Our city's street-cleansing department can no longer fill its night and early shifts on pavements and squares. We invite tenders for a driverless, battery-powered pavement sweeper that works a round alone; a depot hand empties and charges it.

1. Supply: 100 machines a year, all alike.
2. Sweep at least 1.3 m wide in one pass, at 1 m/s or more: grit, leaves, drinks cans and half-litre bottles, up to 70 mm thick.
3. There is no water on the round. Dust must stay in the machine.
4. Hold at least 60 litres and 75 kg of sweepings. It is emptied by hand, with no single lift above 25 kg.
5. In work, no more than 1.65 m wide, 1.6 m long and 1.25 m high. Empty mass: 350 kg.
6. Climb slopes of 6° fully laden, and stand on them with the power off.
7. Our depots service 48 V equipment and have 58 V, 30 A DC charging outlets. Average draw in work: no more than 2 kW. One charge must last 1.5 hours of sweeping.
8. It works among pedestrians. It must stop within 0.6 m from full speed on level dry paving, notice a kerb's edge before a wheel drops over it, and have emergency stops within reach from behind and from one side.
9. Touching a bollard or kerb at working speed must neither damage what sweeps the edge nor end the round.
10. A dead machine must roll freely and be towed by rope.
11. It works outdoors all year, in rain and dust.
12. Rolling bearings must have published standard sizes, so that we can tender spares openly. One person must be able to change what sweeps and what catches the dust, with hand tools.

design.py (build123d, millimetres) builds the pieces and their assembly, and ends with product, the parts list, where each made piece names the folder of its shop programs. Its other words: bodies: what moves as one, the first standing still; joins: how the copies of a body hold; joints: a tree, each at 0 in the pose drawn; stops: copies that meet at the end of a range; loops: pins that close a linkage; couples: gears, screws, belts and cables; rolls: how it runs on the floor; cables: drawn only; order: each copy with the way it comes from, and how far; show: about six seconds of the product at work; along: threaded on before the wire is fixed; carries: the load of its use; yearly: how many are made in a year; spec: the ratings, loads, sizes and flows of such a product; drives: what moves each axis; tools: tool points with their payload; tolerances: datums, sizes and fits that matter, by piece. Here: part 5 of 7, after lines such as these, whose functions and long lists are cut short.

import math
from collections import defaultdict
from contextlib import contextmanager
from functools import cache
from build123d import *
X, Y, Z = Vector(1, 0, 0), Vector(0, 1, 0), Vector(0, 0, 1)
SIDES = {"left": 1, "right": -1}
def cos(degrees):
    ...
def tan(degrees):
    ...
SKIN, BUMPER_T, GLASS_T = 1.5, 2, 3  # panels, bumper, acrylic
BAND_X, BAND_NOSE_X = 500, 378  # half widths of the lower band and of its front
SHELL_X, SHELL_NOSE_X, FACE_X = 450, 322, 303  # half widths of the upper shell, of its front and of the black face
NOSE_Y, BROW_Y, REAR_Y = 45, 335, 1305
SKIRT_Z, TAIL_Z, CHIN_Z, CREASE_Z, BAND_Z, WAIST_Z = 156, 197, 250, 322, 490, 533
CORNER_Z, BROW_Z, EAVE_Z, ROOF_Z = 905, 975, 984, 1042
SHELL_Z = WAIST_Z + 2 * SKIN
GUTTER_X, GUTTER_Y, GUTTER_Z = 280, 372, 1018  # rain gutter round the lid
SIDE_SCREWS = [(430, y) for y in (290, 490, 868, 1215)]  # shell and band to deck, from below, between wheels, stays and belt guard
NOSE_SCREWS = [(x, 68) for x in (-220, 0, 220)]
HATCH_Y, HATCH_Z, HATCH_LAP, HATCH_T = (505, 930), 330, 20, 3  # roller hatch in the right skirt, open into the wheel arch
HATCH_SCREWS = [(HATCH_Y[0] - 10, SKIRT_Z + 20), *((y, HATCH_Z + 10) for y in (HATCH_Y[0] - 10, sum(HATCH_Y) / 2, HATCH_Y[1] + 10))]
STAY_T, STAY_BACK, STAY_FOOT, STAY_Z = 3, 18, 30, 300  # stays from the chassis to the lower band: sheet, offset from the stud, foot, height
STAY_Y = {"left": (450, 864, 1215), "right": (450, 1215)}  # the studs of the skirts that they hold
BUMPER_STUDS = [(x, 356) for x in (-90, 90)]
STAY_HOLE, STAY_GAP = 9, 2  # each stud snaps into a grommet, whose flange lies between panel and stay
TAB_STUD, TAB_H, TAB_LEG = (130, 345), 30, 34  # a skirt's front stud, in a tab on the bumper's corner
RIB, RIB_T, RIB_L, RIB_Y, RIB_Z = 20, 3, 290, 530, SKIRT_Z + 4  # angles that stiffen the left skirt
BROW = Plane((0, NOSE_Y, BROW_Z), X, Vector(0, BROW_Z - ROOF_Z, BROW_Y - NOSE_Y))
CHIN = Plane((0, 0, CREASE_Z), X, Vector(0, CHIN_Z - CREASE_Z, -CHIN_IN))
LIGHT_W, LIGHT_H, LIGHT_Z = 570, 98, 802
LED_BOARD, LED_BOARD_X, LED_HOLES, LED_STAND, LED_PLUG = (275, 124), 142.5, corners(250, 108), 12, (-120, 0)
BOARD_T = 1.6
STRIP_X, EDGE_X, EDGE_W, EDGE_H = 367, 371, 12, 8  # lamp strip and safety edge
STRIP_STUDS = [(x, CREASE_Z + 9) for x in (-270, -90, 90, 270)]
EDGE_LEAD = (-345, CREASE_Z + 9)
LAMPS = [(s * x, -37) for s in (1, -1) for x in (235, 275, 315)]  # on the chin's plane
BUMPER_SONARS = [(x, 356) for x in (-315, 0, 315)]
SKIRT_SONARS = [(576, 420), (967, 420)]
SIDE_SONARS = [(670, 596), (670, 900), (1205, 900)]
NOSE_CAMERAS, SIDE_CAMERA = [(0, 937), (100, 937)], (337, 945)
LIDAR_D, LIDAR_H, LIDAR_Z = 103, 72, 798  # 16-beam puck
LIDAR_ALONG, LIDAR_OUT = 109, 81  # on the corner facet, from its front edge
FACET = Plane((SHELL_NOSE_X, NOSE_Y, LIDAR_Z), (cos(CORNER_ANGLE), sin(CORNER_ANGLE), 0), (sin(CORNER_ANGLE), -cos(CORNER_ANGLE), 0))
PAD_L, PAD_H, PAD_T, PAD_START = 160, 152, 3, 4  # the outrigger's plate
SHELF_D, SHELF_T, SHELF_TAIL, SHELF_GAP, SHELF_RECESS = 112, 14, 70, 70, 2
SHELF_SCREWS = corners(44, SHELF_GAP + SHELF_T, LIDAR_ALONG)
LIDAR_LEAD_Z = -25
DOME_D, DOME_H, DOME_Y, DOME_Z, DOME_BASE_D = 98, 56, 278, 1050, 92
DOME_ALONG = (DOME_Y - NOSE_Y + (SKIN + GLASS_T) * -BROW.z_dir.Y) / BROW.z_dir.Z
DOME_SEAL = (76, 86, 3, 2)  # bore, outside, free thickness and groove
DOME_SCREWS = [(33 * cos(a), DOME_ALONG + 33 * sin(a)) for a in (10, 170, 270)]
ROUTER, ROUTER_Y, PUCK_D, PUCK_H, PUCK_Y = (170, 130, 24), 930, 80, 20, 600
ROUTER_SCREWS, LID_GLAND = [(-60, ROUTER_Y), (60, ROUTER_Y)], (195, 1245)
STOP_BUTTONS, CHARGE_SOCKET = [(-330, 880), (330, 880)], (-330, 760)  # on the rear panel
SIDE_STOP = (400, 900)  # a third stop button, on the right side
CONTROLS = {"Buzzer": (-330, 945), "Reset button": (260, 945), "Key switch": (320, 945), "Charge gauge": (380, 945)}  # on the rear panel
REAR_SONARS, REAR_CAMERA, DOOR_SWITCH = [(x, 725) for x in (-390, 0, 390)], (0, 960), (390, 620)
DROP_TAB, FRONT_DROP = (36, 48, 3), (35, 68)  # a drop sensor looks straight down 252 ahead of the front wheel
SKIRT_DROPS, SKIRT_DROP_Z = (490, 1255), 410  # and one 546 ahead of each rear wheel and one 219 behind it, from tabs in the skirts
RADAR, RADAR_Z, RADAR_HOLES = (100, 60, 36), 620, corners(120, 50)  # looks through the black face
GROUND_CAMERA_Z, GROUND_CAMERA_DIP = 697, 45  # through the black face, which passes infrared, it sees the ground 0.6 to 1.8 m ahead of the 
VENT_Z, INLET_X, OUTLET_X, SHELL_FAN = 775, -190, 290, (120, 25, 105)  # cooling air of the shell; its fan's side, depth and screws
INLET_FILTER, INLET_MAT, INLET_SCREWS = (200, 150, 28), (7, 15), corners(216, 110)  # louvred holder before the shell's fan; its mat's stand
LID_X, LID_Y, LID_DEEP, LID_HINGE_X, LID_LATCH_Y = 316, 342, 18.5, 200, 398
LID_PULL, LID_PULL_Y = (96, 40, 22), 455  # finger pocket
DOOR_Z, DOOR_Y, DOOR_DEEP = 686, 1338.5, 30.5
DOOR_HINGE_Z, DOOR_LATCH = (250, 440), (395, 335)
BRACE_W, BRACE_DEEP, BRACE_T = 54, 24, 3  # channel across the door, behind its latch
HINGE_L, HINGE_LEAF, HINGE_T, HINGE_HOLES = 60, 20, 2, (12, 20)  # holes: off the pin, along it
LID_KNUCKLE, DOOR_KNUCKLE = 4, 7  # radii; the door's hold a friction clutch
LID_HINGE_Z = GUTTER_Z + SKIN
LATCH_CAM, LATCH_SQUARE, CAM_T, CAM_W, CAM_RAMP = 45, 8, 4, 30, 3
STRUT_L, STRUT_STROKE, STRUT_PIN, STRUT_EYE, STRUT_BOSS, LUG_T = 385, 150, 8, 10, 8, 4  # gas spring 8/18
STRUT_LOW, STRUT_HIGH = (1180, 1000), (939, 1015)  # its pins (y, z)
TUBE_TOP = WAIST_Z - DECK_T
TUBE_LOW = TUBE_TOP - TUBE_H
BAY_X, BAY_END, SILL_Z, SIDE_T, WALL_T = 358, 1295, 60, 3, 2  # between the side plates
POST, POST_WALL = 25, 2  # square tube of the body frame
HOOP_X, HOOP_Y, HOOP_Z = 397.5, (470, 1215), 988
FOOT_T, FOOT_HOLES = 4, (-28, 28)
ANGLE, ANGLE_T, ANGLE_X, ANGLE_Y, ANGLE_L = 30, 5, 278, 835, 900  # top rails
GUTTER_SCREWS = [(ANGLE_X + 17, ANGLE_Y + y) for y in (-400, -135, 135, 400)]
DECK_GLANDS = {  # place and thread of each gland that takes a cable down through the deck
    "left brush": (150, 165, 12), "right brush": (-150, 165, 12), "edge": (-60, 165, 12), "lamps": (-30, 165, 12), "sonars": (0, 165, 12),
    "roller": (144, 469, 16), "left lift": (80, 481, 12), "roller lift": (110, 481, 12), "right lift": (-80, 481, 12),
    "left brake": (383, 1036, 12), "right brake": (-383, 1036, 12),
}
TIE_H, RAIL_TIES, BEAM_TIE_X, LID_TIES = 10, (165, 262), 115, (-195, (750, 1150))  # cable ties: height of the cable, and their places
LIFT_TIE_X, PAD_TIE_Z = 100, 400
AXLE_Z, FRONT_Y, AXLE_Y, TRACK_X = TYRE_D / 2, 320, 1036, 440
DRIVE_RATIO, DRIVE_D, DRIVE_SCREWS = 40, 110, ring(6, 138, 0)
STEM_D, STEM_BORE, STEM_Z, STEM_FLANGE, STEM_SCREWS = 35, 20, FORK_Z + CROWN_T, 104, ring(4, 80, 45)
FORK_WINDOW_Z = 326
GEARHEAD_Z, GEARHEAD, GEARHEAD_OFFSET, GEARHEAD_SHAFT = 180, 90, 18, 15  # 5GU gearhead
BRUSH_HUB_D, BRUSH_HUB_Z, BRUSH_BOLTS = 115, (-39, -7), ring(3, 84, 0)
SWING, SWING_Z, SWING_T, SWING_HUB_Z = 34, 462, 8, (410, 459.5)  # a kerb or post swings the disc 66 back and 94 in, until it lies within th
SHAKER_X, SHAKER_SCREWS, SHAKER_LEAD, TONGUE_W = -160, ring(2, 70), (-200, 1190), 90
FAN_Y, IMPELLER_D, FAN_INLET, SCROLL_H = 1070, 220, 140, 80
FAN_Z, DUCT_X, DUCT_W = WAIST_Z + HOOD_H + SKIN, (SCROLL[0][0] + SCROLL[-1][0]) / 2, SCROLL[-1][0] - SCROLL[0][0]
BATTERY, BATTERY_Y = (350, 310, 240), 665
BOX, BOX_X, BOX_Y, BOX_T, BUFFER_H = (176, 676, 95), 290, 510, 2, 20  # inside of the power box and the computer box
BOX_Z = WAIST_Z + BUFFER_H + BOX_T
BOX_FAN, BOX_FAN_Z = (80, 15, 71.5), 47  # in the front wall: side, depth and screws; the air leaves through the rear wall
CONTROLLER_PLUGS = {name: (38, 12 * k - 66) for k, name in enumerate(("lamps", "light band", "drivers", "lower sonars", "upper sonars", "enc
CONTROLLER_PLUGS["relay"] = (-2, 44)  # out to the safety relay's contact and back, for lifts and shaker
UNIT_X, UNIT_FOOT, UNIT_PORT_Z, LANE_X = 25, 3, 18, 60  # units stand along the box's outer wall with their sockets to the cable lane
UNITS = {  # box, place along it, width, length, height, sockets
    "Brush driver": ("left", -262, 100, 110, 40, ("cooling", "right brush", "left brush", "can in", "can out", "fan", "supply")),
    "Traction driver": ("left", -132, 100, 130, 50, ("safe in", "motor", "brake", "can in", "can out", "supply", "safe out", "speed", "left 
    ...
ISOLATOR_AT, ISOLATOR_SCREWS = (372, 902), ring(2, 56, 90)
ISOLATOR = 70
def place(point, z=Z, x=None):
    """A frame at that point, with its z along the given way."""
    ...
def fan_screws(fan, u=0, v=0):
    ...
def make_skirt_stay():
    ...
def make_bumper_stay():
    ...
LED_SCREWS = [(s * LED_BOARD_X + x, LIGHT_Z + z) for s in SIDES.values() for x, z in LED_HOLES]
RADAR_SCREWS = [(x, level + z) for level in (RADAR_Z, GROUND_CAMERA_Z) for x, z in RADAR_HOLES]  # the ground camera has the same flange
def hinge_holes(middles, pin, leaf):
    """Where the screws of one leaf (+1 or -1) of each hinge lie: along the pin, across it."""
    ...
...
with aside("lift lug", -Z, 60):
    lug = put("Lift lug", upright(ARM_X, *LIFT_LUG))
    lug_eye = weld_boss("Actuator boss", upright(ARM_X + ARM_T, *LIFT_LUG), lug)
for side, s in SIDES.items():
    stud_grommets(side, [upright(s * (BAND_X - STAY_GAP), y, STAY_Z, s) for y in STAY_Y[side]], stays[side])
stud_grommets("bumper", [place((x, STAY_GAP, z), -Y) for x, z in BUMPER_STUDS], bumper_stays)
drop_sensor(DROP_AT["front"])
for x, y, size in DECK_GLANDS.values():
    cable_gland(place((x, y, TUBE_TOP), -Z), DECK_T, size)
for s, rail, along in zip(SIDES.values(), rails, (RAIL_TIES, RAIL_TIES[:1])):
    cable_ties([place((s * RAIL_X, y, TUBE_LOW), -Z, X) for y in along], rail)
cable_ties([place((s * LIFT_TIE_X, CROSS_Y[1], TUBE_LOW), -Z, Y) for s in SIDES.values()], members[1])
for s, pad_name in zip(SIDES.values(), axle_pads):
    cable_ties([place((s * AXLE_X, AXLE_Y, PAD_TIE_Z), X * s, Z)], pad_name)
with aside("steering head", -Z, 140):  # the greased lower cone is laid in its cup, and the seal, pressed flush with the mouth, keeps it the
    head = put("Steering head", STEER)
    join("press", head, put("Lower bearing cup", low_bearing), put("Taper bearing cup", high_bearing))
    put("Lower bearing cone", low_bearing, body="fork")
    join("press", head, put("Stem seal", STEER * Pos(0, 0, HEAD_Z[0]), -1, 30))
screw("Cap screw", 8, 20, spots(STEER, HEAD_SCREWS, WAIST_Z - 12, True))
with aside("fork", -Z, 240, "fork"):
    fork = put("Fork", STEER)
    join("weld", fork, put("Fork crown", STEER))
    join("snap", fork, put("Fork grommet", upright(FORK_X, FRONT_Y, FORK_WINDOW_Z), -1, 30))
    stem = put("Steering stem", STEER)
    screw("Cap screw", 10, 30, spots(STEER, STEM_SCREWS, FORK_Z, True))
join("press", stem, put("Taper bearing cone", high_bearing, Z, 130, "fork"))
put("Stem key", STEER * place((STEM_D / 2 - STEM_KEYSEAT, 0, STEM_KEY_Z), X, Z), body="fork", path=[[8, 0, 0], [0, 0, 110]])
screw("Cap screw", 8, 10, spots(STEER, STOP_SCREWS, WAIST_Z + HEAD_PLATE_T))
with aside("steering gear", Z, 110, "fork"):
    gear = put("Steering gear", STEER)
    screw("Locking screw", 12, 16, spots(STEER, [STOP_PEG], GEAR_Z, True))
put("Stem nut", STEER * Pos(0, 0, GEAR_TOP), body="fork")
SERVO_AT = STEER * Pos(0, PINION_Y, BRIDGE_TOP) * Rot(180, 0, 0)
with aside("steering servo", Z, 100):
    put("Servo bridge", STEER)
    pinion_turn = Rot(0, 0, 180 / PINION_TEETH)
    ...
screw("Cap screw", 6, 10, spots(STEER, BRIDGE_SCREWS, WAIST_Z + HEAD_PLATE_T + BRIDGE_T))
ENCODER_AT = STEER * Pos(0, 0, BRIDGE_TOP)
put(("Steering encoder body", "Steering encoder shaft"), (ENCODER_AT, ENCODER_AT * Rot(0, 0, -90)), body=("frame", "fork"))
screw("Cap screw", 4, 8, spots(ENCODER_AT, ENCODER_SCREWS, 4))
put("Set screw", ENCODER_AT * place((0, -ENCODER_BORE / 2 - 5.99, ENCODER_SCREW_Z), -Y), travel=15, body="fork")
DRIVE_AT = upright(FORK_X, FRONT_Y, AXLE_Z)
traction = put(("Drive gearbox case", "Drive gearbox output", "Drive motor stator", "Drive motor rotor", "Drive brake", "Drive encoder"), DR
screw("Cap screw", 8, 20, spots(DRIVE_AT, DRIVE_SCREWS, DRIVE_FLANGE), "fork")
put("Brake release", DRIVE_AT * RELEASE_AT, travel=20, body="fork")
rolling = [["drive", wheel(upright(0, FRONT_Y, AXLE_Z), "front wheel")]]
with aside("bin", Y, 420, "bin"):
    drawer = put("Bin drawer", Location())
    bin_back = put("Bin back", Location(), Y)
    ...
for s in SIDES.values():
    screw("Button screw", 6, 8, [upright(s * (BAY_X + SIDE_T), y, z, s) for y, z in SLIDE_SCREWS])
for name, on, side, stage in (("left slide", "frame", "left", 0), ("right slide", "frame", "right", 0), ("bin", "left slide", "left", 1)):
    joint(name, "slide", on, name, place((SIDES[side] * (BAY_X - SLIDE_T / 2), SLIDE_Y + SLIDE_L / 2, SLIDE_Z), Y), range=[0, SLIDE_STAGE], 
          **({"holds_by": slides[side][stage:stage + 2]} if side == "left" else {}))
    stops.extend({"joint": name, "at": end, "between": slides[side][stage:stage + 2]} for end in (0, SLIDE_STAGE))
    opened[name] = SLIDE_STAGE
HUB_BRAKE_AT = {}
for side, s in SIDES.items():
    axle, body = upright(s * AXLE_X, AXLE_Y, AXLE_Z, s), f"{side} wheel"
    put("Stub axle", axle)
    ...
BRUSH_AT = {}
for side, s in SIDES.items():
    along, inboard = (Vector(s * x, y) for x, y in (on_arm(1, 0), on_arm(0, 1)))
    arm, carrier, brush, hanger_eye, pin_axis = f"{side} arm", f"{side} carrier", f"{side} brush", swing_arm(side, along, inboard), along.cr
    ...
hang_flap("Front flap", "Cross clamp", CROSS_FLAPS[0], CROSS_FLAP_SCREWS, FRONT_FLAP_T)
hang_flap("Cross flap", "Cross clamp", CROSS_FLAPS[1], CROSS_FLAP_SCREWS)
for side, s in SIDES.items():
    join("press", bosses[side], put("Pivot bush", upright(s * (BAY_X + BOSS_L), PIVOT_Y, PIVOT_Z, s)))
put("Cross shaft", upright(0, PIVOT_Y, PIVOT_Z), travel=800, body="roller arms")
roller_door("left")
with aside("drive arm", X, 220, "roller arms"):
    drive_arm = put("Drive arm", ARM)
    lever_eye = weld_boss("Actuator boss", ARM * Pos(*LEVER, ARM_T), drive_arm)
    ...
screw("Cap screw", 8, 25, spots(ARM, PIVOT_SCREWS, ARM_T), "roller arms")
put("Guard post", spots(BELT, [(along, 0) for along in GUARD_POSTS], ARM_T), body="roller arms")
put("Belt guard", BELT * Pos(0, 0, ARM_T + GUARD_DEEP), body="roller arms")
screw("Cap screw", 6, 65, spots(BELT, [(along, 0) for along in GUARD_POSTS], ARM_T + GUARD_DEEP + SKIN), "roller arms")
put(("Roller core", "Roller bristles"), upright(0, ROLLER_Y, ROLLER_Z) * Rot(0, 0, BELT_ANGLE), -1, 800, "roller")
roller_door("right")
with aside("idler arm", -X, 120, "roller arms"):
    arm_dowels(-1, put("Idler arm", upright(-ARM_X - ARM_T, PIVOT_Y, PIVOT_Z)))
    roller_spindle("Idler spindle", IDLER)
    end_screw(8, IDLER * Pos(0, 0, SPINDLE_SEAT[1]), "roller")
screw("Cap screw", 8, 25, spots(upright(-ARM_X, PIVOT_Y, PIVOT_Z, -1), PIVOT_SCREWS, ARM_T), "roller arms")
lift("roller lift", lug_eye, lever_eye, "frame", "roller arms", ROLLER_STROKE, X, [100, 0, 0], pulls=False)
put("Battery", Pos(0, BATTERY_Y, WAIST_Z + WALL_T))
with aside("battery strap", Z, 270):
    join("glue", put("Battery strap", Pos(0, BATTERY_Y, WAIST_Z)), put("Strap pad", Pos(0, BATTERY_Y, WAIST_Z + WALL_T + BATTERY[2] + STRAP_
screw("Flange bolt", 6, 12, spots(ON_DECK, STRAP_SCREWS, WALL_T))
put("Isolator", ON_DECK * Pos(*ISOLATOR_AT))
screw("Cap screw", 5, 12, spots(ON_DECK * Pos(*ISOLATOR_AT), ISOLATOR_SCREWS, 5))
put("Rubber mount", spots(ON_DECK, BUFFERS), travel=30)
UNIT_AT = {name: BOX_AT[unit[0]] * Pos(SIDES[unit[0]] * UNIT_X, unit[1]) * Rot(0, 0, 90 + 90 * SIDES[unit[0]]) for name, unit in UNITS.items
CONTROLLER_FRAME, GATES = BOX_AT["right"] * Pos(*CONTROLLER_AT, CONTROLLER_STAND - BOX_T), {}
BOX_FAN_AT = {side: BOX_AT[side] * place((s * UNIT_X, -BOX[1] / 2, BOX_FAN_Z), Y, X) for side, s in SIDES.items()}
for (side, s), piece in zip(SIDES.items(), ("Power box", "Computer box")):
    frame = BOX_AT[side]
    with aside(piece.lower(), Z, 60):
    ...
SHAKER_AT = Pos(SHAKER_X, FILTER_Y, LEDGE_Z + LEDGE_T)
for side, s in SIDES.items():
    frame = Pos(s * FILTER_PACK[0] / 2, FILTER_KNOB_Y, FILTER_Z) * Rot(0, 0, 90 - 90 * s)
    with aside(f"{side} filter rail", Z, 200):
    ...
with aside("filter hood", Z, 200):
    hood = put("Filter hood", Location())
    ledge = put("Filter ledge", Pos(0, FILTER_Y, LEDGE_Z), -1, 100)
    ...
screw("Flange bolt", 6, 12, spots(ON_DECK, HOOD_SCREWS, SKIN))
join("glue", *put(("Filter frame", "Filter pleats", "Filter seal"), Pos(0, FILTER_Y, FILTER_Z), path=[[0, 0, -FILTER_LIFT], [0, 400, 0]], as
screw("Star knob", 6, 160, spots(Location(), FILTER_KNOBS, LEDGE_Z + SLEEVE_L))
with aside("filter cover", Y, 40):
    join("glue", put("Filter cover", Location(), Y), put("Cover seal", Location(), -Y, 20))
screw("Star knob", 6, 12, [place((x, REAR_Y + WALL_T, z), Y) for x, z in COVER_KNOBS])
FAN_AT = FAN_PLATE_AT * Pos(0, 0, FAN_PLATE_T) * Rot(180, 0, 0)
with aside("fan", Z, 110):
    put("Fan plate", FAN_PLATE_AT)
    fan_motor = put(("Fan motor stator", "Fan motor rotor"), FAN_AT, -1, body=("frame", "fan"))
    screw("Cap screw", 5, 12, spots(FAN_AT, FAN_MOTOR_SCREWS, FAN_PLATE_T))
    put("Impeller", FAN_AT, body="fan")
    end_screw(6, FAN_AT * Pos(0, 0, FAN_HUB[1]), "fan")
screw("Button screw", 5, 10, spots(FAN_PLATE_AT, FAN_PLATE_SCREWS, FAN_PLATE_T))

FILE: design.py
# Body frame: two welded hoops and two top rails
with aside("body frame", Z, 480):
    beams, rail_eyes = [], {}
    for y in HOOP_Y:
        feet = put("Hoop foot", [Pos(s * HOOP_X, y, WAIST_Z) for s in SIDES.values()])
        posts = put("Hoop post", [Pos(s * HOOP_X, y, WAIST_Z + FOOT_T) for s in SIDES.values()])
        beams.append(put("Hoop beam", place((-HOOP_X - POST / 2, y, HOOP_Z - POST / 2), X, Y), Z))
        for foot, post in zip(feet, posts):
            join("weld", post, foot, beams[-1])
    for side, s in SIDES.items():
        rail = put("Top rail", place((s * ANGLE_X, ANGLE_Y, GUTTER_Z), Y * s, X * s), Z)
        rail_eyes[side] = weld_boss("Strut boss", upright(s * ANGLE_X, *STRUT_LOW, -s), rail)
        join("weld", rail, *beams)
    cable_ties([place((s * BEAM_TIE_X, HOOP_Y[1], HOOP_Z - POST), -Z, Y) for s in SIDES.values()], beams[1])
screw("Flange bolt", 6, 12, spots(ON_DECK, HOOP_SCREWS, FOOT_T))


def latch(name, frame, grip, panel):
    """A quarter-turn latch whose cam points along the frame's x."""
    on, body = name.lower(), f"{name.lower()} latch"
    housing, spindle_name = put((f"{name} latch housing", f"{name} latch spindle"), frame, travel=grip + 20, body=(on, body))
    put("Panel nut", frame * Pos(0, 0, -panel) * Rot(180, 0, 0), travel=grip + 10)
    joint(body, "hinge", on, body, frame, range=[0, 90])
    stops.extend({"joint": body, "at": end, "between": [spindle_name, housing]} for end in (0, 90))
    return frame * Pos(0, 0, -grip - CAM_T), body


def latch_cam(frame, body):
    put("Latch cam", frame, -1, 20, body)
    screw("Flange bolt", 5, 10, frame * Rot(180, 0, 0), body)


def hinges(kind, frames, body):
    for frame in frames:
        leaves = put((f"{kind} fixed leaf", f"{kind} moving leaf"), frame, travel=20, body=("frame", body))
        for leaf, holder in ((-1, "frame"), (1, body)):
            screw("Button screw", 4, 8, spots(frame, hinge_holes((0,), 0, leaf), HINGE_T), holder)
    return leaves


def hinge_nuts(frames, leaf, sheet):
    clinch("Clinch nut M4", [spot for frame in frames for spot in spots(frame, hinge_holes((0,), 0, leaf), -SKIN, True)], sheet)


# Tail door: it shuts bin and filter in. Its torque hinges hold it open against the 5 N m of an 8 degree slope
DOOR_HINGES = [place((-SHELL_X - SKIN, REAR_Y, z), -X, Z) for z in DOOR_HINGE_Z]
with aside("tail door", Y, 120, "door"):
    door = put("Tail door", Location(), Y)
    hinge_nuts(DOOR_HINGES, 1, door)
    join("weld", door, put("Door brace", Location(), -Y))
    join("glue", door, put("Door magnet", place((DOOR_SWITCH[0], DOOR_Y, DOOR_SWITCH[1]), -Y)))
    door_latch = latch("Door", place((DOOR_LATCH[0], DOOR_Y + SKIN, DOOR_LATCH[1]), Y, X), DOOR_GRIP, SKIN + BRACE_T)
door_leaves = hinges("Torque hinge", DOOR_HINGES, "door")
latch_cam(*door_latch)
joint("door", "hinge", "frame", "door", DOOR_HINGES[0] * place((0, 0, DOOR_KNUCKLE), X), range=[0, 90], after={"door latch": 90}, holds_by=door_leaves)

# Lower band. The bumper is TIG welded to its corners and ground flush; bumper and skirts each pull off their grommets, once the waist screws are loosened
SONARS = {"bumper": [place((x, -BUMPER_T, z), -Y) for x, z in BUMPER_SONARS]}
LAMP_AT = spots(Location(CHIN), LAMPS)
with aside("bumper", -Y, 220):
    bumper = put("Bumper", Location())
    for side, s in SIDES.items():
        corner = put(f"{side.title()} bumper corner", Location(), X * s - Y)
        tab = put("Corner tab", Pos(0, 0, TAB_STUD[1]) * Rot(0, 90 - 90 * s, 0), Y - X * s)
        join("weld", corner, bumper, tab)
        stud_grommets(side, [upright(s * (BAND_X - STAY_GAP), *TAB_STUD, s)], [tab])
    panel_studs("bumper", [place((x, -BUMPER_T, z), Y) for x, z in BUMPER_STUDS], bumper)
    clinch("Clinch stud", [place((x, -BUMPER_T, z), Y) for x, z in STRIP_STUDS], bumper, -1)
    put("Lamp strip", Location(), Y, 30)
    put("Stud nut", [place((x, SKIN, z), Y) for x, z in STRIP_STUDS], travel=12)
    join("glue", bumper, put("Safety edge", place((0, -BUMPER_T, CREASE_Z + EDGE_W / 2), -Y, X)))
    for frame in LAMP_AT:
        join("glue", *panel_mount(("Lamp body", "Lamp lens"), frame, SKIN, "Lamp nut"))  # potted by the lamp's maker
    for frame in SONARS["bumper"]:
        panel_mount("Ultrasonic sensor", frame, BUMPER_T, "Sensor nut")
for side, s in SIDES.items():
    studs = [*((y, STAY_Z) for y in STAY_Y[side]), TAB_STUD]
    SONARS[f"{side} skirt"] = [upright(s * (BAND_X + SKIN), y, z, s) for y, z in SKIRT_SONARS]
    with aside(f"{side} skirt", X * s, 120):
        skirt = put(f"{side.title()} skirt", Location())
        panel_studs(side, [upright(s * (BAND_X + SKIN), y, z, -s) for y, z in studs], skirt)
        join("weld", skirt, put("Skirt end", Pos(0, REAR_Y - 1.5 * SKIN, 0) * Rot(0, 0, 90 - 90 * s), Y))
        DROP_AT[side] = [place((s * (BAND_X - DROP_TAB[1] + DROP_TAB[0] / 2), y, SKIRT_DROP_Z), -Z, -Y * s) for y in SKIRT_DROPS]
        join("weld", skirt, *put("Drop tab", [Pos(frame.position) * Rot(0, 0, -90 * s) for frame in DROP_AT[side]], -X * s, 30))
        if side == "left":
            ribs = [place((BAND_X, RIB_Y + RIB_L / 2, RIB_Z), Y, Z * -1) * Rot(0, 0, 90), *(place((BAND_X, y, RIB_Z + RIB_L / 2), way, -X) for y, way in ((RIB_Y, Z), (RIB_Y + RIB_L, -Z)))]
            for rib in ribs:
                join("weld", skirt, put("Skirt rib", rib, -X))
        else:
            hatch = place((-BAND_X - SKIN, 0, 0), -X, Y) * Rot(180, 0, 0)
            clinch("Clinch nut M4", spots(hatch, HATCH_SCREWS, SKIN), skirt)
            put("Roller hatch", Pos(-BAND_X - SKIN - HATCH_T, 0, 0), -X)
            screw("Button screw", 4, 8, spots(hatch, HATCH_SCREWS, -HATCH_T, True))
        for frame in SONARS[f"{side} skirt"]:
            panel_mount("Ultrasonic sensor", frame, SKIN, "Sensor nut")
        for frame in DROP_AT[side]:
            drop_sensor(frame)

# Upper shell: TIG welded and ground flush, then dressed on the bench
LID_HINGES = [place((s * LID_HINGE_X, REAR_Y + SKIN, LID_HINGE_Z), Y, -X) for s in SIDES.values()]
FRONT = place((0, NOSE_Y - SKIN, 0), -Y, X)
CAMERAS, LIDAR_AT = spots(FRONT, NOSE_CAMERAS, GLASS_T), {}
LED_AT = [FRONT * Pos(s * LED_BOARD_X, LIGHT_Z, -LED_STAND - BOARD_T) * Rot(0, 0, 90 - 90 * s) for s in SIDES.values()]
RADAR_AT, GROUND_CAMERA_AT = (FRONT * Pos(0, z, -LED_STAND) for z in (RADAR_Z, GROUND_CAMERA_Z))
SHELL_FAN_AT, INLET_AT = place((INLET_X, REAR_Y, VENT_Z), -Y, X), place((INLET_X, REAR_Y + SKIN, VENT_Z), Y, -X)


def on_rear(x, z):
    return place((x, REAR_Y + SKIN, z), Y, X)


STOP_AT = [*(on_rear(*p) for p in STOP_BUTTONS), upright(-SHELL_X - SKIN, *SIDE_STOP, -1)]
SOCKET_AT, SONARS["rear"] = on_rear(*CHARGE_SOCKET), [on_rear(*p) for p in REAR_SONARS]
with aside("upper shell", Z, 560):
    nose, side_panels = put("Nose", Location()), []
    clinch("Clinch nut M6", spots(ON_DECK, NOSE_SCREWS, BUMPER_T + SKIN), nose)
    for side, s in SIDES.items():
        corner = put(f"{side.title()} corner panel", Location(), X * s)
        cap = put(f"{side.title()} corner cap", Location(), X * s + Z)
        side_panels.append(put(f"{side.title()} side panel", Location(), X * s))
        clinch("Clinch nut M6", [Pos(s * x, y, SHELL_Z) for x, y in SIDE_SCREWS], side_panels[-1])
        join("weld", put("Gutter end", Pos(0, BROW_Y + SKIN / 2, 0) * Rot(0, 0, 90 - 90 * s), -Z, 40), nose, cap, side_panels[-1])
        join("weld", corner, nose, cap, side_panels[-1])
        join("weld", side_panels[-1], cap, nose)
        join("weld", put("Nose cheek", Pos(s * (FACE_X + SKIN / 2) - SKIN / 2, 0, 0), Z), nose, cap)
    rear_panel = put("Rear panel", Location(), Y)
    join("weld", rear_panel, *side_panels)
    hinge_nuts(LID_HINGES, -1, rear_panel)
    clinch("Clinch nut M4", spots(SHELL_FAN_AT, fan_screws(SHELL_FAN), -SKIN, True) + spots(INLET_AT, INLET_SCREWS, -SKIN, True), rear_panel)
    join("weld", rear_panel, *put("Rain visor", [Pos(x, REAR_Y + SKIN, 0) for x in (DUCT_X, OUTLET_X)], Y))
    join("glue", rear_panel, put("Duct seal", Pos(DUCT_X, 0, 0), -Y, 20))
    put("Shell fan", SHELL_FAN_AT)
    screw("Cap screw", 4, 30, spots(SHELL_FAN_AT, fan_screws(SHELL_FAN), SHELL_FAN[1]))
    put(("Inlet filter holder", "Inlet filter mat"), INLET_AT)  # the fan keeps the shell over the outside's pressure, so all air that the boxes draw has passed this mat
    screw("Button screw", 4, 8, spots(INLET_AT, INLET_SCREWS, 3))
    clinch("Clinch standoff", spots(FRONT, LED_SCREWS + RADAR_SCREWS, 0, True), nose, -1)
    with aside("light band", -Y, 30):
        mask = put("Light mask", FRONT * Pos(0, LIGHT_Z))
        join("glue", mask, put("Diffuser", FRONT * Pos(0, LIGHT_Z, -GLASS_T), -1))
    join("glue", nose, mask, put("Face panel", Location(), -Y), put("Brow panel", Location(BROW.offset(SKIN))))  # double-sided acrylic foam tape, whose thickness is not drawn
    for frame in LED_AT:
        put("LED board", frame, -1, 80)
        screw("Cap screw", 3, 6, spots(frame, LED_HOLES, 0, True), path=[[0, 100, 0], [0, 0, -400]])
    for name, frame in (("Safety radar", RADAR_AT), ("Ground camera", GROUND_CAMERA_AT)):
        put(name, frame, -1, 80)
        screw("Cap screw", 3, 6, spots(frame, RADAR_HOLES, -BOARD_T, True))
    for frame in CAMERAS:
        panel_mount("Camera", frame, GLASS_T + SKIN, "Sensor nut")
    DOME_AT = Pos(0, DOME_Y, DOME_Z)
    with aside("dome", Z, 40):
        put("Dome base", DOME_AT)
        put("Dome seal", Location(BROW) * Pos(0, DOME_ALONG, SKIN + GLASS_T + DOME_SEAL[3] - DOME_SEAL[2]), -1, 15)
        panel_mount("Dome antenna", DOME_AT, 4, "Sensor nut")
    put("Tapping screw", spots(Location(BROW), DOME_SCREWS, 0, True), travel=20)
    for side, s in SIDES.items():
        turn = Pos(0, 0, LIDAR_Z) * Rot(0, 90 - 90 * s, 0) * Pos(0, 0, -LIDAR_Z)  # the same pieces serve both corners
        facet = turn * Location(FACET)
        out = Plane(facet).z_dir
        LIDAR_AT[side] = middle = place((facet * Pos(LIDAR_ALONG, 0, LIDAR_OUT)).position, Z, Z.cross(out))
        with aside(f"{side} outrigger", out, 60):
            join("weld", put("Outrigger plate", facet * Pos(0, 0, SKIN)), put("Outrigger fairing", turn * Pos(0, 0, LIDAR_Z), -Y))
        cable_gland(facet * Pos(LIDAR_ALONG, s * LIDAR_LEAD_Z, SKIN + PAD_T), SKIN + PAD_T)
        with aside(f"{side} lidar", out, 100):
            put("Lidar shelf", middle * Pos(0, 0, -SHELF_GAP / 2 - SHELF_T))
            put(("Lidar housing", "Lidar window"), middle * Pos(0, 0, -SHELF_GAP / 2 - SHELF_RECESS))
            put("Lidar screw", middle * Pos(0, 0, -SHELF_GAP / 2 - SHELF_T) * Rot(180, 0, 0), travel=25)
            put("Lidar shelf", middle * Rot(0, 180, 0) * Pos(0, 0, -SHELF_GAP / 2 - SHELF_T), -1)
        screw("Cap screw", 6, 16, spots(facet, SHELF_SCREWS, 0, True))
        SONARS[f"{side} side"] = [upright(s * (SHELL_X + SKIN), y, z, s) for y, z in SIDE_SONARS]
        for frame in SONARS[f"{side} side"]:
            panel_mount("Ultrasonic sensor", frame, SKIN, "Sensor nut")
        CAMERAS.append(upright(s * (SHELL_X + SKIN), *SIDE_CAMERA, s))
        panel_mount("Camera", CAMERAS[-1], SKIN, "Sensor nut")
    for name, point in CONTROLS.items():
        panel_mount(name, on_rear(*point), SKIN, "Panel nut", 30)
    for frame in STOP_AT:
        panel_mount(("Stop button body", "Stop button head"), frame, SKIN, "Panel nut")
    panel_mount("Charge socket", SOCKET_AT, SKIN, "Panel nut", 30)
    CAMERAS.append(on_rear(*REAR_CAMERA))
    for name, frame in (*(("Ultrasonic sensor", frame) for frame in SONARS["rear"]), ("Camera", CAMERAS[-1]), ("Door switch", on_rear(*DOOR_SWITCH))):
        panel_mount(name, frame, SKIN, "Sensor nut")
for s in SIDES.values():  # the first of each side goes in through the skirt's notch, over the brush's shoe
    first, *others = spots(Location(), [(s * x, y) for x, y in SIDE_SCREWS], TUBE_TOP, True)
    screw("Flange bolt", 6, 12, first, path=[[0, 0, -20], [0, -35, 0], [0, 0, -295], [s * 150, 0, 0]])
    screw("Flange bolt", 6, 12, others, path=[[0, 0, -TUBE_TOP]])
screw("Flange bolt", 6, 12, spots(Location(), NOSE_SCREWS, TUBE_TOP, True), path=[[0, 0, -TUBE_TOP]])
screw("Button screw", 5, 10, spots(Location(), mirror_points(GUTTER_SCREWS), GUTTER_Z + SKIN))
lid_seal = put("Lid seal", Pos(0, 0, GUTTER_Z + SKIN))
join("glue", lid_seal, *side_panels)

# Lid. Two gas springs of 200 N leave it shut, hold it open with five times its weight's moment, and end its travel; it is lifted by its pocket
ON_LID, STRUT_X = Pos(0, 0, ROOF_Z + SKIN), ANGLE_X - STRUT_BOSS - STRUT_EYE / 2
LID_PIN = LID_HINGES[0] * place((0, 0, LID_KNUCKLE), X)
to_low, to_high = (Vector(LID_PIN.position.X, *pin_at) - LID_PIN.position for pin_at in (STRUT_LOW, STRUT_HIGH))
LID_OPEN = int(math.degrees(math.acos((to_low.length**2 + to_high.length**2 - STRUT_L**2) / (2 * to_low.length * to_high.length))) - to_low.get_angle(to_high))
with aside("lid", [[0, 20, 0], [0, 0, 120]], body="lid"):
    lid, lid_eyes, lug_x = put("Lid", Location()), {}, STRUT_X - STRUT_EYE / 2 - STRUT_BOSS
    for side, s in SIDES.items():
        lug = put("Strut lug", upright(s * (lug_x - LUG_T / 2) - LUG_T / 2, *STRUT_HIGH), -Z)
        lid_eyes[side] = weld_boss("Lid boss", upright(s * lug_x, *STRUT_HIGH, s), lug)
        join("weld", lid, lug)
    hinge_nuts(LID_HINGES, 1, lid)
    latch_cam(*latch("Lid", ON_LID * Pos(0, LID_LATCH_Y) * Rot(0, 0, -90), LID_GRIP, SKIN))
    join("glue", lid, put("Lid pull", ON_LID * Pos(0, LID_PULL_Y), travel=30))
    panel_mount("Puck antenna", ON_LID * Pos(0, PUCK_Y), SKIN, "Sensor nut")
    put("Router", ON_LID * Pos(0, ROUTER_Y))
    screw("Button screw", 4, 8, spots(ON_LID, ROUTER_SCREWS, -SKIN, True))
    cable_gland(ON_LID * Pos(*LID_GLAND), SKIN)
    cable_ties([place((LID_TIES[0], y, ROOF_Z), -Z, Y) for y in LID_TIES[1]], lid)
    for side, s in SIDES.items():
        strut(f"{side} gas spring", ("Gas spring tube", "Gas spring rod"), Vector(s * STRUT_X, *STRUT_HIGH), Vector(s * STRUT_X, *STRUT_LOW), X, "lid", "frame", {}, way=-Z)
        put("Small shoulder screw", lid_eyes[side], path=[[s * 24, 0, 0], [0, 0, -60]])
hinges("Hinge", LID_HINGES, "lid")
joint("lid", "hinge", "frame", "lid", LID_PIN, range=[0, LID_OPEN], after={"lid latch": 90})
for side, s in SIDES.items():
    put("Small shoulder screw", rail_eyes[side], path=[[-s * 24, 0, 0], [0, 0, 70], [0, 300, 0]], aside={copy: [0, 22, 150] for copy in bodies["lid"] + bodies["lid latch"]})

# The side brushes go on last
for side, frame in BRUSH_AT.items():
    with aside(f"{side} brush", -Plane(frame).z_dir, 80, f"{side} brush"):
        put(("Brush disc", "Brush bristles"), frame * Pos(0, 0, BRUSH_HUB_Z[0]))
        put("Brush hub", frame)
        screw("Flange bolt", 8, 16, spots(frame, BRUSH_BOLTS, BRUSH_HUB_Z[0] + 6))
    end_screw(6, frame * Pos(0, 0, BRUSH_HUB_Z[0] - 4) * Rot(180, 0, 0), f"{side} brush")

# ---------------------------------------------------------------- wiring
# Rails
#   The key switch turns the battery's output on and off; the isolator is for service.
#   48 V drives, 100 A: battery, isolator, main fuse, contactor, distribution block; 16 mm2. The safety relay holds the contactor in.
#   48 V control, 15 A: the fuse holder's tap, through the distribution block to both converters.
#   24 V, 12.5 A, never switched by the stop circuit: converter to the safety relay, and to the controller board's 7 A fuse, logic, sensors, lamps and light band, with 1 A in each branch.
#   24 V drives, 6 A: from behind that fuse out to an 8 A contact of the safety relay, and back to the board's H-bridges and shaker output only.
#   12 V, 10 A: converter to the shell's fan and to the computer, which feeds what is plugged into it.
#   Charging, 58 V 30 A: socket to the battery's own protected inlet.
# Loads
#   Traction motor, 21 A, 60 A peak: traction driver, 3 x 4 mm2 down the hollow stem; its encoder: the same driver, the cable beside it.
#   Brakes, 24 V: 0.8 A in that cable, and 1.25 A in a cable to each rear hub. Their only supply comes through a contact of the safety relay, in the "safe" cable; the driver can switch them off, but not on without that.
#   Each brake's release switch returns in its own cable, and all three lie in series in the relay's start loop.
#   Steering servo, 10 A: its own driver, from the distribution block; CAN from the roller driver. Steering encoder: controller board.
#   Roller motor, 21 A, 45 A peak: roller driver, 3 x 4 mm2 and Hall wires. Side brush motors, 2.5 A each, and fan, 4 A: brush driver.
#   Three lift actuators, 1.5 A each: H-bridges of the controller board. Shaker, 1.3 A, lamps and light band: its switched outputs.
#   Box fans, 12 V 0.25 A: the brush driver's fan output, and the computer's. Shell fan, 0.6 A: 12 V converter. Charge gauge: the battery, through the key switch's cable.
#   Sixteen ultrasonic sensors, three of them to the rear, and five drop sensors: two looped buses of the controller board. Lidars, cameras, ground camera, router, navigation unit and the battery's CAN: computer.
#   Each CAN line ends in 120 ohm at both ends: the drives' in computer and servo, the battery's in computer and battery. Board, encoder and drivers lie between and have none.
# Stop circuit
#   Inputs of the safety relay: three stop buttons in series, radar, safety edge, door switch, the computer's watchdog, wheel speed, steering angle and the brakes' release switches.
#   It opens the contactor, the torque-off inputs of traction and roller driver, the brakes' supply and the 24 V drives: every drive stops and the three brakes close. All sensors and lamps stay on.
#   For a passer-by or a drop the computer stops the machine over CAN, and goes on when the way is clear; it drops the watchdog only if that stop fails or a sensor falls silent.
#   A stop takes 0.2 s of delay and 2.6 m/s2. The relay picks the radar's field by wheel speed and steering angle, and trips above the speed of that field:
#     open ground, 1.18 m/s, steering within 10 degrees: it stops in 0.5 m; the field is 1 m deep and 1.5 wide;
#     along a wall, 0.6 m/s, within 30 degrees: 0.19 m; 0.6 deep and 1.1 wide, so a wall at the bristles' tips is 0.18 outside it;
#     creeping, 0.15 m/s, any angle: 0.034 m; 0.35 deep and 1.1 wide. It reverses at this speed with the field off, and the rear sonars stop it 0.3 m short;
#     closer than 0.35 m to anything ahead, 0.02 m/s with the field off: 4 mm, half the depth of the edge, which guards this speed only.
#   The ground camera sees a drop from 1.8 m ahead of the front wheel; the drop sensors lead each rear wheel by more than a stop, forward and in reverse, and the front wheel up to 0.6 m/s.
#   After the radar it restarts by itself once the field of the way that it wants to go is clear. After a button, the edge or the door, only the reset button restarts it, and the buzzer sounds first.
#   With the key at "inch", holding that button backs it away at creep speed. It does not start while a brake is held open by its release screw.
# Each cable holds all the cores of its load and ends in a keyed plug or a ring terminal; plugs, and the ties that bundle the looms, are not drawn
cables = []
BEND = 4.2  # radius, in cable diameters
RED, DARK, ORANGE, GREY, VIOLET = "#b5261e rubber", "black rubber", "#d9701a rubber", "#8d9094 rubber", "#6a4a9c rubber"  # plus, minus and supplies, motors, signals, CAN


def cable(d, finish, *way, bend=BEND):
    """A cable from one terminal (a frame whose z looks along it) round corners to another; a body's name marks a span that hangs free."""
    body, points, radius = "frame", [], bend * d
    for item in way:
        if isinstance(item, str):
            body = item
        elif isinstance(item, Location):
            ends = [(body, item.position), (body, (item * Pos(0, 0, radius)).position)]
            points += ends[::-1] if points else ends
        else:
            points += [(body, Vector(p)) for p in (item if isinstance(item, list) else [item])]
    legs = [b - a for (_, a), (_, b) in zip(points, points[1:])]
    needs = [0, *(radius * tan(a.get_angle(b) / 2) for a, b in zip(legs, legs[1:])), 0]
    fits = [min(1, leg.length / (a + b + 1e-9)) for leg, a, b in zip(legs, needs, needs[1:])]
    through = [(*points[0], legs[0])]
    for k, (body, corner) in enumerate(points[1:-1], 1):
        back = needs[k] * min(fits[k - 1:k + 1])
        before, after = legs[k - 1].normalized(), legs[k].normalized()
        bulge = (after - before) * (back / 2 / (1 + cos(before.get_angle(after) / 2)))
        for point, heading, neighbours in ((corner - before * back, before, points[k - 1:k]), (corner + bulge, before + after, points[k - 1:k + 2]), (corner + after * back, after, points[k + 1:k + 2])):
            if all(other == body for other, _ in neighbours) and min((point - p).length for p in (through[-1][1], points[-1][1])) > d / 4:
                through.append((body, point, heading))
    through.append((*points[-1], legs[-1]))
    cables.append({"d": d, "finish": finish, "through": [[body, [round(v, 2) for v in point], [round(v, 4) for v in leg.normalized()]] for body, point, leg in through]})


def socket(unit, name):
    return UNIT_AT[unit] * place((UNITS[unit][2] / 2 + 6, *unit_ports(unit)[name]), X)


def plug(name):
    return CONTROLLER_FRAME * Pos(*CONTROLLER_PLUGS[name], BOARD_T)


def tail(frame, long, x=0):
    """The back of something that is mounted through a panel."""
    return frame * Pos(x, 0, -long) * Rot(180, 0, 0)


def gate(frame, slot, inside, outside):
    """The corners before and after a grommet; slot is the hour at which the cable lies in it."""
    return [(frame * Rot(0, 0, 30 * slot) * Pos(10, 0, z)).position for z in (-inside, outside)]


def lane(side, aside_, z, *ys):
    """Corners along a box's cable lane."""
    return [(SIDES[side] * (BOX_X - LANE_X + aside_), y, z) for y in ys]


def link(d, finish, start, end, z=None):
    """From socket to socket in one box; a long one arches over the others at that height."""
    (x, y0, _), y1 = (start * Pos(0, 0, BEND * d)).position, end.position.Y
    step = math.copysign(min(7 * d + 30, abs(y1 - y0) / 2), y1 - y0)
    cable(d, finish, start, [(x, y, z) for y in dict.fromkeys((y0 + step, y1 - step)) if z], end)


def leave(d, start, frame, slot, outside=None):
    """From a socket or plug along the lane and out through a grommet."""
    here = start.position
    facing = abs(here.Y - frame.position.Y) < 25
    inner, outer = gate(frame, slot, 12 if facing else min(BEND * d + 4, 22), outside or BEND * d + 4)
    if Plane(start).z_dir.Z > 0.5:  # a plug on the controller board
        return [start, (here.X, here.Y, max(inner.Z, here.Z + 2 * BEND * d) + 8), inner, outer]
    if facing:
        return [here, (start * Pos(0, 0, 13)).position, inner, outer]
    step = math.copysign(7 * d + 30, inner.Y - here.Y)
    return [start, *[(inner.X, here.Y + step, inner.Z + 12)] * (abs(inner.Y - here.Y) > 2.2 * abs(step)), inner, outer]


def upward(point, z):
    return Vector(point.X, point.Y, z)


def down_deck(name, top, bottom):
    """The corners over and under a gland of the deck."""
    return [(*DECK_GLANDS[name][:2], z) for z in (top, bottom)]


LEFT_GATES, RIGHT_GATES = GATES["left"], GATES["right"]
POLES = {name: Pos(x, BATTERY_Y + y, WAIST_Z + WALL_T + BATTERY[2] + 14) for name, (x, y) in BATTERY_PORTS.items()}
STUDS = [place((ISOLATOR_AT[0] - ISOLATOR / 2, ISOLATOR_AT[1] + y, WAIST_Z + 34), -X) for y in (-14, 14)]
OVER_BATTERY, UNDER_RAIL, UNDER_BEAM = 870, TUBE_LOW - TIE_H, HOOP_Z - POST - TIE_H  # heights of the looms


def climb(d, start, frame, slot, z, outside=None):
    """Out of a box, and up to that height."""
    way = leave(d, start, frame, slot, outside)
    return [*way, upward(way[-1], z)]


# Supplies
cable(8, RED, POLES["plus"], upward(POLES["plus"].position, OVER_BATTERY), upward((STUDS[1] * Pos(0, 0, 8 * BEND)).position, OVER_BATTERY), STUDS[1])
cable(8, RED, socket("Fuse holder", "in"), gate(LEFT_GATES[3], 6, 16, 36), STUDS[0])
link(8, RED, socket("Fuse holder", "out"), socket("Contactor", "in"))
link(8, RED, socket("Contactor", "out"), socket("Distribution block", "plus"))
link(4, RED, socket("Fuse holder", "tap"), socket("Distribution block", "tap"), 600)
cable(8, DARK, *climb(8, socket("Distribution block", "minus"), LEFT_GATES[3], 0, OVER_BATTERY - 12), upward(POLES["minus"].position, OVER_BATTERY - 12), POLES["minus"])
link(9, DARK, socket("Distribution block", "traction"), socket("Traction driver", "supply"), 626)
link(8, DARK, socket("Distribution block", "roller"), socket("Roller driver", "supply"))
link(6, DARK, socket("Distribution block", "brushes"), socket("Brush driver", "supply"), 638)
cable(6, DARK, *leave(6, socket("Distribution block", "converters"), LEFT_GATES[3], 2.5), *leave(6, socket("Converter 24 V", "in"), RIGHT_GATES[3], 6)[::-1])
link(6, DARK, socket("Converter 24 V", "loop"), socket("Converter 12 V", "in"))
link(5, DARK, socket("Converter 24 V", "relay"), socket("Safety relay", "supply"))
link(5, DARK, socket("Converter 12 V", "out"), socket("Computer", "supply"), 640)
cable(5, DARK, socket("Converter 24 V", "controller"), lane("right", 17, 632, 640, 400), upward(plug("supply").position, 632), plug("supply"))
cable(5, DARK, socket("Safety relay", "controller"), lane("right", 24, 642, 570, 400), upward(plug("relay").position, 642), plug("relay"))
cable(9, DARK, tail(SOCKET_AT, 21), (CHARGE_SOCKET[0], 1000, OVER_BATTERY + 10), upward(POLES["charge"].position, OVER_BATTERY + 10), POLES["charge"])

# CAN
cable(4, VIOLET, socket("Computer", "controller"), lane("right", 13, 612, 340), upward(plug("computer").position, 612), plug("computer"))
cable(4, VIOLET, *leave(4, plug("drivers"), RIGHT_GATES[0], 0), *leave(4, socket("Brush driver", "can in"), LEFT_GATES[0], 0)[::-1])
link(4, VIOLET, socket("Brush driver", "can out"), socket("Traction driver", "can in"))
link(4, VIOLET, socket("Traction driver", "can out"), socket("Roller driver", "can in"))
cable(4, VIOLET, *climb(4, socket("Computer", "battery"), RIGHT_GATES[2], 0, OVER_BATTERY - 30), upward(POLES["can"].position, OVER_BATTERY - 30), POLES["can"])

# Steering and traction
for d, finish, start, slot, down in ((6, DARK, socket("Distribution block", "servo"), 0, 15), (4, VIOLET, socket("Roller driver", "can out"), 9, 40)):
    end = SERVO_AT * place((SERVO[0] / 2 - 5, 0, down - SERVO[1] - SERVO[2]), X)
    cable(d, finish, *climb(d, start, LEFT_GATES[2], slot, end.position.Z), end)
cable(4, GREY, *leave(4, plug("encoder"), RIGHT_GATES[1], 6), ENCODER_AT * place((-31, 0, 17), -X))
for d, finish, name, slot, y, along in ((10, ORANGE, "motor", 8, -4, DRIVE_PLUGS[0]), (6, GREY, "brake", 4.5, 5.5, DRIVE_PLUGS[1])):
    end, window_z = DRIVE_AT * place((0, DRIVE_D / 2 - 6, along), Y), FORK_WINDOW_Z + 7 - d
    cable(d, finish, *climb(d, socket("Traction driver", name), LEFT_GATES[1], slot, 715), (0, FRONT_Y + y, 715), (0, FRONT_Y + y, STEM_TOP), (0, FRONT_Y + y, STEM_TOP - 20),
          "fork", (0, FRONT_Y + y, STEM_Z + 20), (0, FRONT_Y + y, STEM_Z), (0, FRONT_Y + y, window_z), upward(end.position, window_z), end)
for (side, s), slot, z, across_deck in zip(SIDES.items(), (7.9, 10.8), (750, 808), ([], [(200, 940), (-300, 940)])):
    start, end = socket("Traction driver", f"{side} brake"), HUB_BRAKE_AT[side] * HUB_BRAKE_PLUG
    bend_at = (end * Pos(0, 0, 4 * BEND)).position
    cable(4, GREY, *climb(4, start, LEFT_GATES[3], slot, z, 28), [(x, y, z) for x, y in across_deck], down_deck(f"{side} brake", z, PAD_TIE_Z - 70), upward(bend_at, AXLE_Z + 60), end)

# Roller, side brushes, lifts, fan and shaker
way = leave(10, socket("Roller driver", "motor"), LEFT_GATES[2], 4, 40)
cable(10, ORANGE, *way[:-1], down_deck("roller", way[-1].Z, 400), "roller arms", down_deck("roller", 380, 305), at["Roller motor stator"][0] * place((ROLLER_MOTOR[0] / 2 - 6, 0, 18 - ROLLER_MOTOR[1]), X))
for k, (side, s) in enumerate(SIDES.items()):
    end = BRUSH_AT[side] * place((7 - GEARHEAD / 2 - GEARHEAD_OFFSET, 0, GEARHEAD_L + BRUSH_MOTOR_L - 20), -X)
    way = leave(6, socket("Brush driver", f"{side} brush"), LEFT_GATES[0], 4.8 + 2.4 * k)
    loop_x = end.position.X - s * 6 * BEND  # its slack lies in a loop over the carrier
    cable(6, ORANGE, *way, down_deck(f"{side} brush", way[-1].Z, UNDER_RAIL), (loop_x + s * 14, RAIL_TIES[0], UNDER_RAIL), (loop_x + s * 14, 310, UNDER_RAIL - 12),
          f"{side} carrier", (loop_x, 310, 392), (loop_x, end.position.Y, 392), end)
    way = leave(5, plug(f"{side} lift"), RIGHT_GATES[2], 9 - 3 * k)
    cable(5, ORANGE, *way, down_deck(f"{side} lift", way[-1].Z, UNDER_RAIL), [(s * LIFT_TIE_X, y, UNDER_RAIL) for y in (260, 180)], (s * 120, 170, 340),
          f"{side} lift tube", (s * 170, 129, 330), (s * 205, 116, 382), at["Actuator housing"][k] * place((-38, -s * 20, 29), -Y * s))  # its slack for the arm's swing hangs in a loop
way = leave(5, plug("roller lift"), RIGHT_GATES[2], 7.5)
cable(5, ORANGE, *way, down_deck("roller lift", way[-1].Z, UNDER_RAIL), (150, RAIL_TIES[1], UNDER_RAIL), (416, RAIL_TIES[1], UNDER_RAIL), "roller lift tube", at["Actuator housing"][2] * place((-58, 0, 29), -X))
end = FAN_AT * place((FAN_MOTOR[0] / 2 - 6, 0, 18 - FAN_MOTOR[1]), X)
cable(6, ORANGE, *climb(6, socket("Brush driver", "fan"), LEFT_GATES[3], 9.5, end.position.Z), (230, FAN_Y, end.position.Z), end)
lead = Vector(*SHAKER_LEAD, SHAKER_AT.position.Z + SHAKER_Z)
cable(5, ORANGE, plug("shaker"), upward(plug("shaker").position, 622), lane("right", -18, 622, 380, 780), gate(RIGHT_GATES[3], 3, 20, 24), (-220, 874, 755), upward(lead, 755), lead, SHAKER_AT * place((0, 40, SHAKER_Z), Y))

# Cooling fans
fan_leads = {side: BOX_FAN_AT[side] * place((-s * BOX_FAN[0] / 2, BOX_FAN_Z - UNIT_PORT_Z, BOX_FAN[1] / 2), -X * s) for side, s in SIDES.items()}
cable(3, DARK, socket("Brush driver", "cooling"), fan_leads["left"])
cable(3, DARK, socket("Computer", "cooling"), lane("right", 16, BOX_Z + 8, 350, 220), fan_leads["right"])
end = SHELL_FAN_AT * place((-SHELL_FAN[0] / 2, 0, SHELL_FAN[1] / 2), -X)
cable(3, DARK, *climb(3, socket("Converter 12 V", "cooling"), RIGHT_GATES[3], 0, VENT_Z, 44), (-264, 1000, VENT_Z), end)

# Stop circuit and controls
cable(4, GREY, *leave(4, socket("Safety relay", "coil"), RIGHT_GATES[3], 4.5), *leave(4, socket("Contactor", "coil"), LEFT_GATES[3], 4.2)[::-1])
cable(5, GREY, *climb(5, socket("Safety relay", "stops"), RIGHT_GATES[3], 9, STOP_BUTTONS[0][1]), tail(STOP_AT[0], 45, 4))
cable(5, GREY, tail(STOP_AT[0], 45, -4), tail(STOP_AT[1], 45, -4))
cable(5, GREY, tail(STOP_AT[1], 45, 4), [(x, y, SIDE_STOP[1] + 20) for x, y in ((334, 1150), (-360, 1150), (-360, 480))], (-360, *SIDE_STOP), tail(STOP_AT[2], 45))
cable(5, GREY, *leave(5, socket("Safety relay", "safe"), RIGHT_GATES[0], 11), *leave(5, socket("Traction driver", "safe in"), LEFT_GATES[0], 1.5)[::-1])
cable(4, GREY, *leave(4, socket("Safety relay", "speed"), RIGHT_GATES[2], 10.5), *leave(4, socket("Traction driver", "speed"), LEFT_GATES[2], 6.5)[::-1])
cable(3, GREY, *leave(3, socket("Safety relay", "steering"), RIGHT_GATES[1], 7), ENCODER_AT * Rot(0, 0, -25) * place((-31, 0, 17), -X))
link(4, GREY, socket("Traction driver", "safe out"), socket("Roller driver", "safe in"))
link(4, GREY, socket("Safety relay", "computer"), socket("Computer", "safety"), 618)
cable(4, GREY, *climb(4, socket("Safety relay", "radar"), RIGHT_GATES[0], 4.3, RADAR_Z + 30, 48), (0, 130, RADAR_Z + 30), tail(RADAR_AT, RADAR[2] - LED_STAND + 1))
cable(3, GREY, *climb(3, socket("Safety relay", "door"), RIGHT_GATES[3], 10, 825, 36), [(x, y, 825) for x, y in ((-200, 960), (345, 960), (345, 1250))], (345, 1250, DOOR_SWITCH[1]), tail(on_rear(*DOOR_SWITCH), 21))
buzzer, reset, key, gauge = (on_rear(*point) for point in CONTROLS.values())
cable(4, GREY, *climb(4, socket("Safety relay", "panel"), RIGHT_GATES[3], 7.5, buzzer.position.Z, 48), tail(buzzer, 21, -4))
cable(4, GREY, tail(buzzer, 21, 4), [(frame * Pos(x, 0, -50)).position for frame, x in ((buzzer, 4), (reset, -4))], tail(reset, 21, -4))
for a, b in ((reset, key), (key, gauge)):
    cable(4, GREY, tail(a, 21, 4), tail(b, 21, -4))
cable(4, GREY, POLES["key"], upward(POLES["key"].position, 935), (365, 1180, 935), (365, 1238, 935), tail(gauge, 21, 4))


def to_bumper(name, start, slot, low, end, *plan, d=4, bend=BEND):
    """Down through the deck, and at that height round the corners of plan, which lead past the brush's hanger."""
    way = leave(d, start, RIGHT_GATES[0], slot)
    cable(d, GREY, *way, down_deck(name, way[-1].Z, low), [(x, y, low) for x, y in plan], upward((end * Pos(0, 0, bend * d)).position, low), end, bend=bend)


to_bumper("edge", socket("Safety relay", "edge"), 8, 440, place((EDGE_LEAD[0], -BUMPER_T, EDGE_LEAD[1]), Y), (DECK_GLANDS["edge"][0], 15))

# Lamps, ultrasonic sensors and drop sensors, looped from one to the next
lamps = sorted(LAMP_AT, key=lambda frame: frame.position.X)
to_bumper("lamps", plug("lamps"), 9.5, 425, tail(lamps[0], 16, -1.5), (DECK_GLANDS["lamps"][0], 22), (-280, 22), d=3, bend=3.2)
for a, b in zip(lamps, lamps[1:]):
    cable(3, GREY, tail(a, 16, 1.5), [(x, 18, 305) for x in (-190, 190) if a.position.X < 0 < b.position.X], tail(b, 16, -1.5), bend=3.2)
right, middle, left = SONARS["bumper"]
to_bumper("sonars", plug("lower sonars"), 6, 450, tail(middle, 21))
cable(4, GREY, tail(DROP_AT["front"], 21), [(FRONT_DROP[0] + 26, 58, z) for z in (505, 400)], tail(middle, 21, -4))
for (side, s), corner in zip(SIDES.items(), (left, right)):
    (front, rear), (ahead, behind) = SONARS[f"{side} skirt"], DROP_AT[side]
    cable(4, GREY, tail(middle * Rot(0, 0, 90 * s), 21, 4), [(s * x, 18, 405) for x in (45, 275)], tail(corner, 21, 3))
    cable(4, GREY, tail(corner, 21, -3), [(s * x, y, SWING_Z + SWING_T + 15) for x, y in ((345, 40), (464, 145), (464, 400))], tail(ahead, 21, 3 * s))
    cable(4, GREY, tail(ahead, 21, -3 * s), tail(front, 21, -3))
    cable(4, GREY, tail(front, 21, 3), tail(rear, 21, -3))
    cable(4, GREY, tail(rear, 21, 3), (s * 464, 1180, 448), tail(behind, 21))
    low, high, rear = SONARS[f"{side} side"]
    cable(4, GREY, tail(low, 21, 3), tail(rear, 21, 3))
    cable(4, GREY, tail(rear, 21, -3), tail(high, 21, 3))
cable(4, GREY, *climb(4, plug("upper sonars"), RIGHT_GATES[2], 3, 690), (-414, 560, 690), tail(SONARS["right side"][0], 21, -3))
cable(4, GREY, tail(SONARS["right side"][1], 21, -3), [(x, HOOP_Y[0] + 40, UNDER_BEAM) for x in (-405, 405)], tail(SONARS["left side"][1], 21, -3))
right, middle, left = SONARS["rear"]
cable(4, GREY, tail(SONARS["left side"][0], 21, -3), [(425, y, 690) for y in (760, 1240)], tail(left, 21, 3))
cable(4, GREY, tail(left, 21, -3), [(x, 1262, 810) for x in (370, 20)], tail(middle, 21, 3))
cable(4, GREY, tail(middle, 21, -3), tail(right, 21))

# Light band, lidars, cameras, antennas and router
for slot, frame in zip((1.5, 2.7), LED_AT):
    cable(3, GREY, *climb(3, plug("light band"), RIGHT_GATES[0], slot, LIGHT_Z, 12 * slot), tail(frame * Pos(*LED_PLUG), 0))
for slot, side in zip((3, 4.5), SIDES):
    lidar = LIDAR_AT[side] * place((0, LIDAR_D / 2, LIDAR_LEAD_Z), Y)
    cable(6, DARK, *climb(6, socket("Computer", f"{side} lidar"), RIGHT_GATES[1], slot, lidar.position.Z), (lidar * Pos(0, 0, 90)).position, lidar)
for k, frame in enumerate(CAMERAS[:-1]):
    cable(4, DARK, *climb(4, socket("Computer", f"camera {k}"), RIGHT_GATES[1], 8 + 1.2 * k, frame.position.Z, 20 + 6 * k), tail(frame, 21))
cable(4, DARK, *climb(4, socket("Computer", "camera 4"), RIGHT_GATES[2], 1.5, 940, 34), (0, 1235, 940), tail(CAMERAS[-1], 21))
cable(4, DARK, *climb(4, socket("Computer", "ground"), RIGHT_GATES[0], 7, GROUND_CAMERA_Z, 40), (0, 130, GROUND_CAMERA_Z), tail(GROUND_CAMERA_AT, RADAR[2] - LED_STAND + 1))
cable(4, DARK, *climb(4, socket("Navigation unit", "dome"), RIGHT_GATES[1], 1.2, UNDER_BEAM + 7, 46), (0, DOME_Y, UNDER_BEAM + 7), tail(DOME_AT, 14))
link(4, GREY, socket("Navigation unit", "computer"), socket("Computer", "navigation"))


def to_lid(s, riser):
    """Under the rear hoop's tie, and down in a loop that leaves slack for the lid."""
    return [(s * BEAM_TIE_X, 1100, UNDER_BEAM), (s * BEAM_TIE_X, 1272, UNDER_BEAM), (s * BEAM_TIE_X, 1272, 850), (*riser, 850), (*riser, 900)]


riser, under_lid = (LID_TIES[0], LID_GLAND[1]), ROOF_Z - TIE_H
cable(4, DARK, *climb(4, socket("Navigation unit", "puck"), RIGHT_GATES[3], 1.5, UNDER_BEAM, 30), to_lid(-1, riser), "lid", (*riser, 1000), (*riser, under_lid), (riser[0], 700, under_lid), tail(ON_LID * Pos(0, PUCK_Y), 14))
router = ON_LID * place((ROUTER[0] / 2, ROUTER_Y + 30, ROUTER[2] / 2), X)

cable(5, "white rubber", *climb(5, socket("Computer", "router"), RIGHT_GATES[3], 11, UNDER_BEAM - 12), to_lid(1, LID_GLAND),
      "lid", (*LID_GLAND, 1000), (*LID_GLAND, 1030), (*LID_GLAND, 1104), (180, 1110, 1096), (150, 1030, 1060), router, bend=7)

if __name__ == "__main__":
    assembly = Compound(children=[
        *[spot * make_rear_member() for spot in at["Rear member"]],  # Rear member
        *[spot * make_rail() for spot in at["Rail"]],  # Rail
        *[spot * make_cross_member() for spot in at["Cross member"]],  # Cross member
        *[spot * make_hinge_post() for spot in at["Hinge post"]],  # Hinge post
        *[spot * make_latch_post() for spot in at["Latch post"]],  # Latch post
        *[spot * make_side_plate() for spot in at["Side plate"]],  # Side plate
        *[spot * make_clinch_nut_m6() for spot in at["Clinch nut M6"]],  # Clinch nut M6
        *[spot * make_clinch_nut_m5() for spot in at["Clinch nut M5"]],  # Clinch nut M5
        *[spot * make_pivot_boss() for spot in at["Pivot boss"]],  # Pivot boss
        *[spot * make_axle_pad() for spot in at["Axle pad"]],  # Axle pad
        *[spot * make_tow_eye() for spot in at["Tow eye"]],  # Tow eye
        *[spot * make_swing_base() for spot in at["Swing base"]],  # Swing base
        *[spot * make_swing_post() for spot in at["Swing post"]],  # Swing post
        *[spot * make_link_hanger() for spot in at["Link hanger"]],  # Link hanger
        *[spot * make_actuator_boss() for spot in at["Actuator boss"]],  # Actuator boss
        *[spot * make_tunnel_wall() for spot in at["Tunnel wall"]],  # Tunnel wall
        *[spot * make_bay_floor() for spot in at["Bay floor"]],  # Bay floor
        *[spot * make_deck() for spot in at["Deck"]],  # Deck
        *[spot * make_head_plate() for spot in at["Head plate"]],  # Head plate
        *[spot * make_battery_tray() for spot in at["Battery tray"]],  # Battery tray
        *[spot * make_skirt_stay() for spot in at["Skirt stay"]],  # Skirt stay
        *[spot * make_bumper_stay() for spot in at["Bumper stay"]],  # Bumper stay
        *[spot * make_drop_tab() for spot in at["Drop tab"]],  # Drop tab
        *[spot * make_drop_sensor() for spot in at["Drop sensor"]],  # Drop sensor
        *[spot * make_stud_grommet() for spot in at["Stud grommet"]],  # Stud grommet
        *[spot * make_lift_lug() for spot in at["Lift lug"]],  # Lift lug
        *[spot * make_cable_gland_m12() for spot in at["Cable gland M12"]],  # Cable gland M12
        *[spot * make_gland_nut_m12() for spot in at["Gland nut M12"]],  # Gland nut M12
        *[spot * make_cable_gland_m16() for spot in at["Cable gland M16"]],  # Cable gland M16
        *[spot * make_gland_nut_m16() for spot in at["Gland nut M16"]],  # Gland nut M16
        *[spot * make_cable_tie() for spot in at["Cable tie"]],  # Cable tie
        *[spot * make_steering_head() for spot in at["Steering head"]],  # Steering head
        *[spot * make_lower_bearing_cup() for spot in at["Lower bearing cup"]],  # Lower bearing cup
        *[spot * make_lower_bearing_cone() for spot in at["Lower bearing cone"]],  # Lower bearing cone
        *[spot * make_taper_bearing_cup() for spot in at["Taper bearing cup"]],  # Taper bearing cup
        *[spot * make_cap_screw(8, 20) for spot in at["Cap screw M8x20"]],  # Cap screw M8x20
        *[spot * make_fork() for spot in at["Fork"]],  # Fork
        *[spot * make_fork_crown() for spot in at["Fork crown"]],  # Fork crown
        *[spot * make_fork_grommet() for spot in at["Fork grommet"]],  # Fork grommet
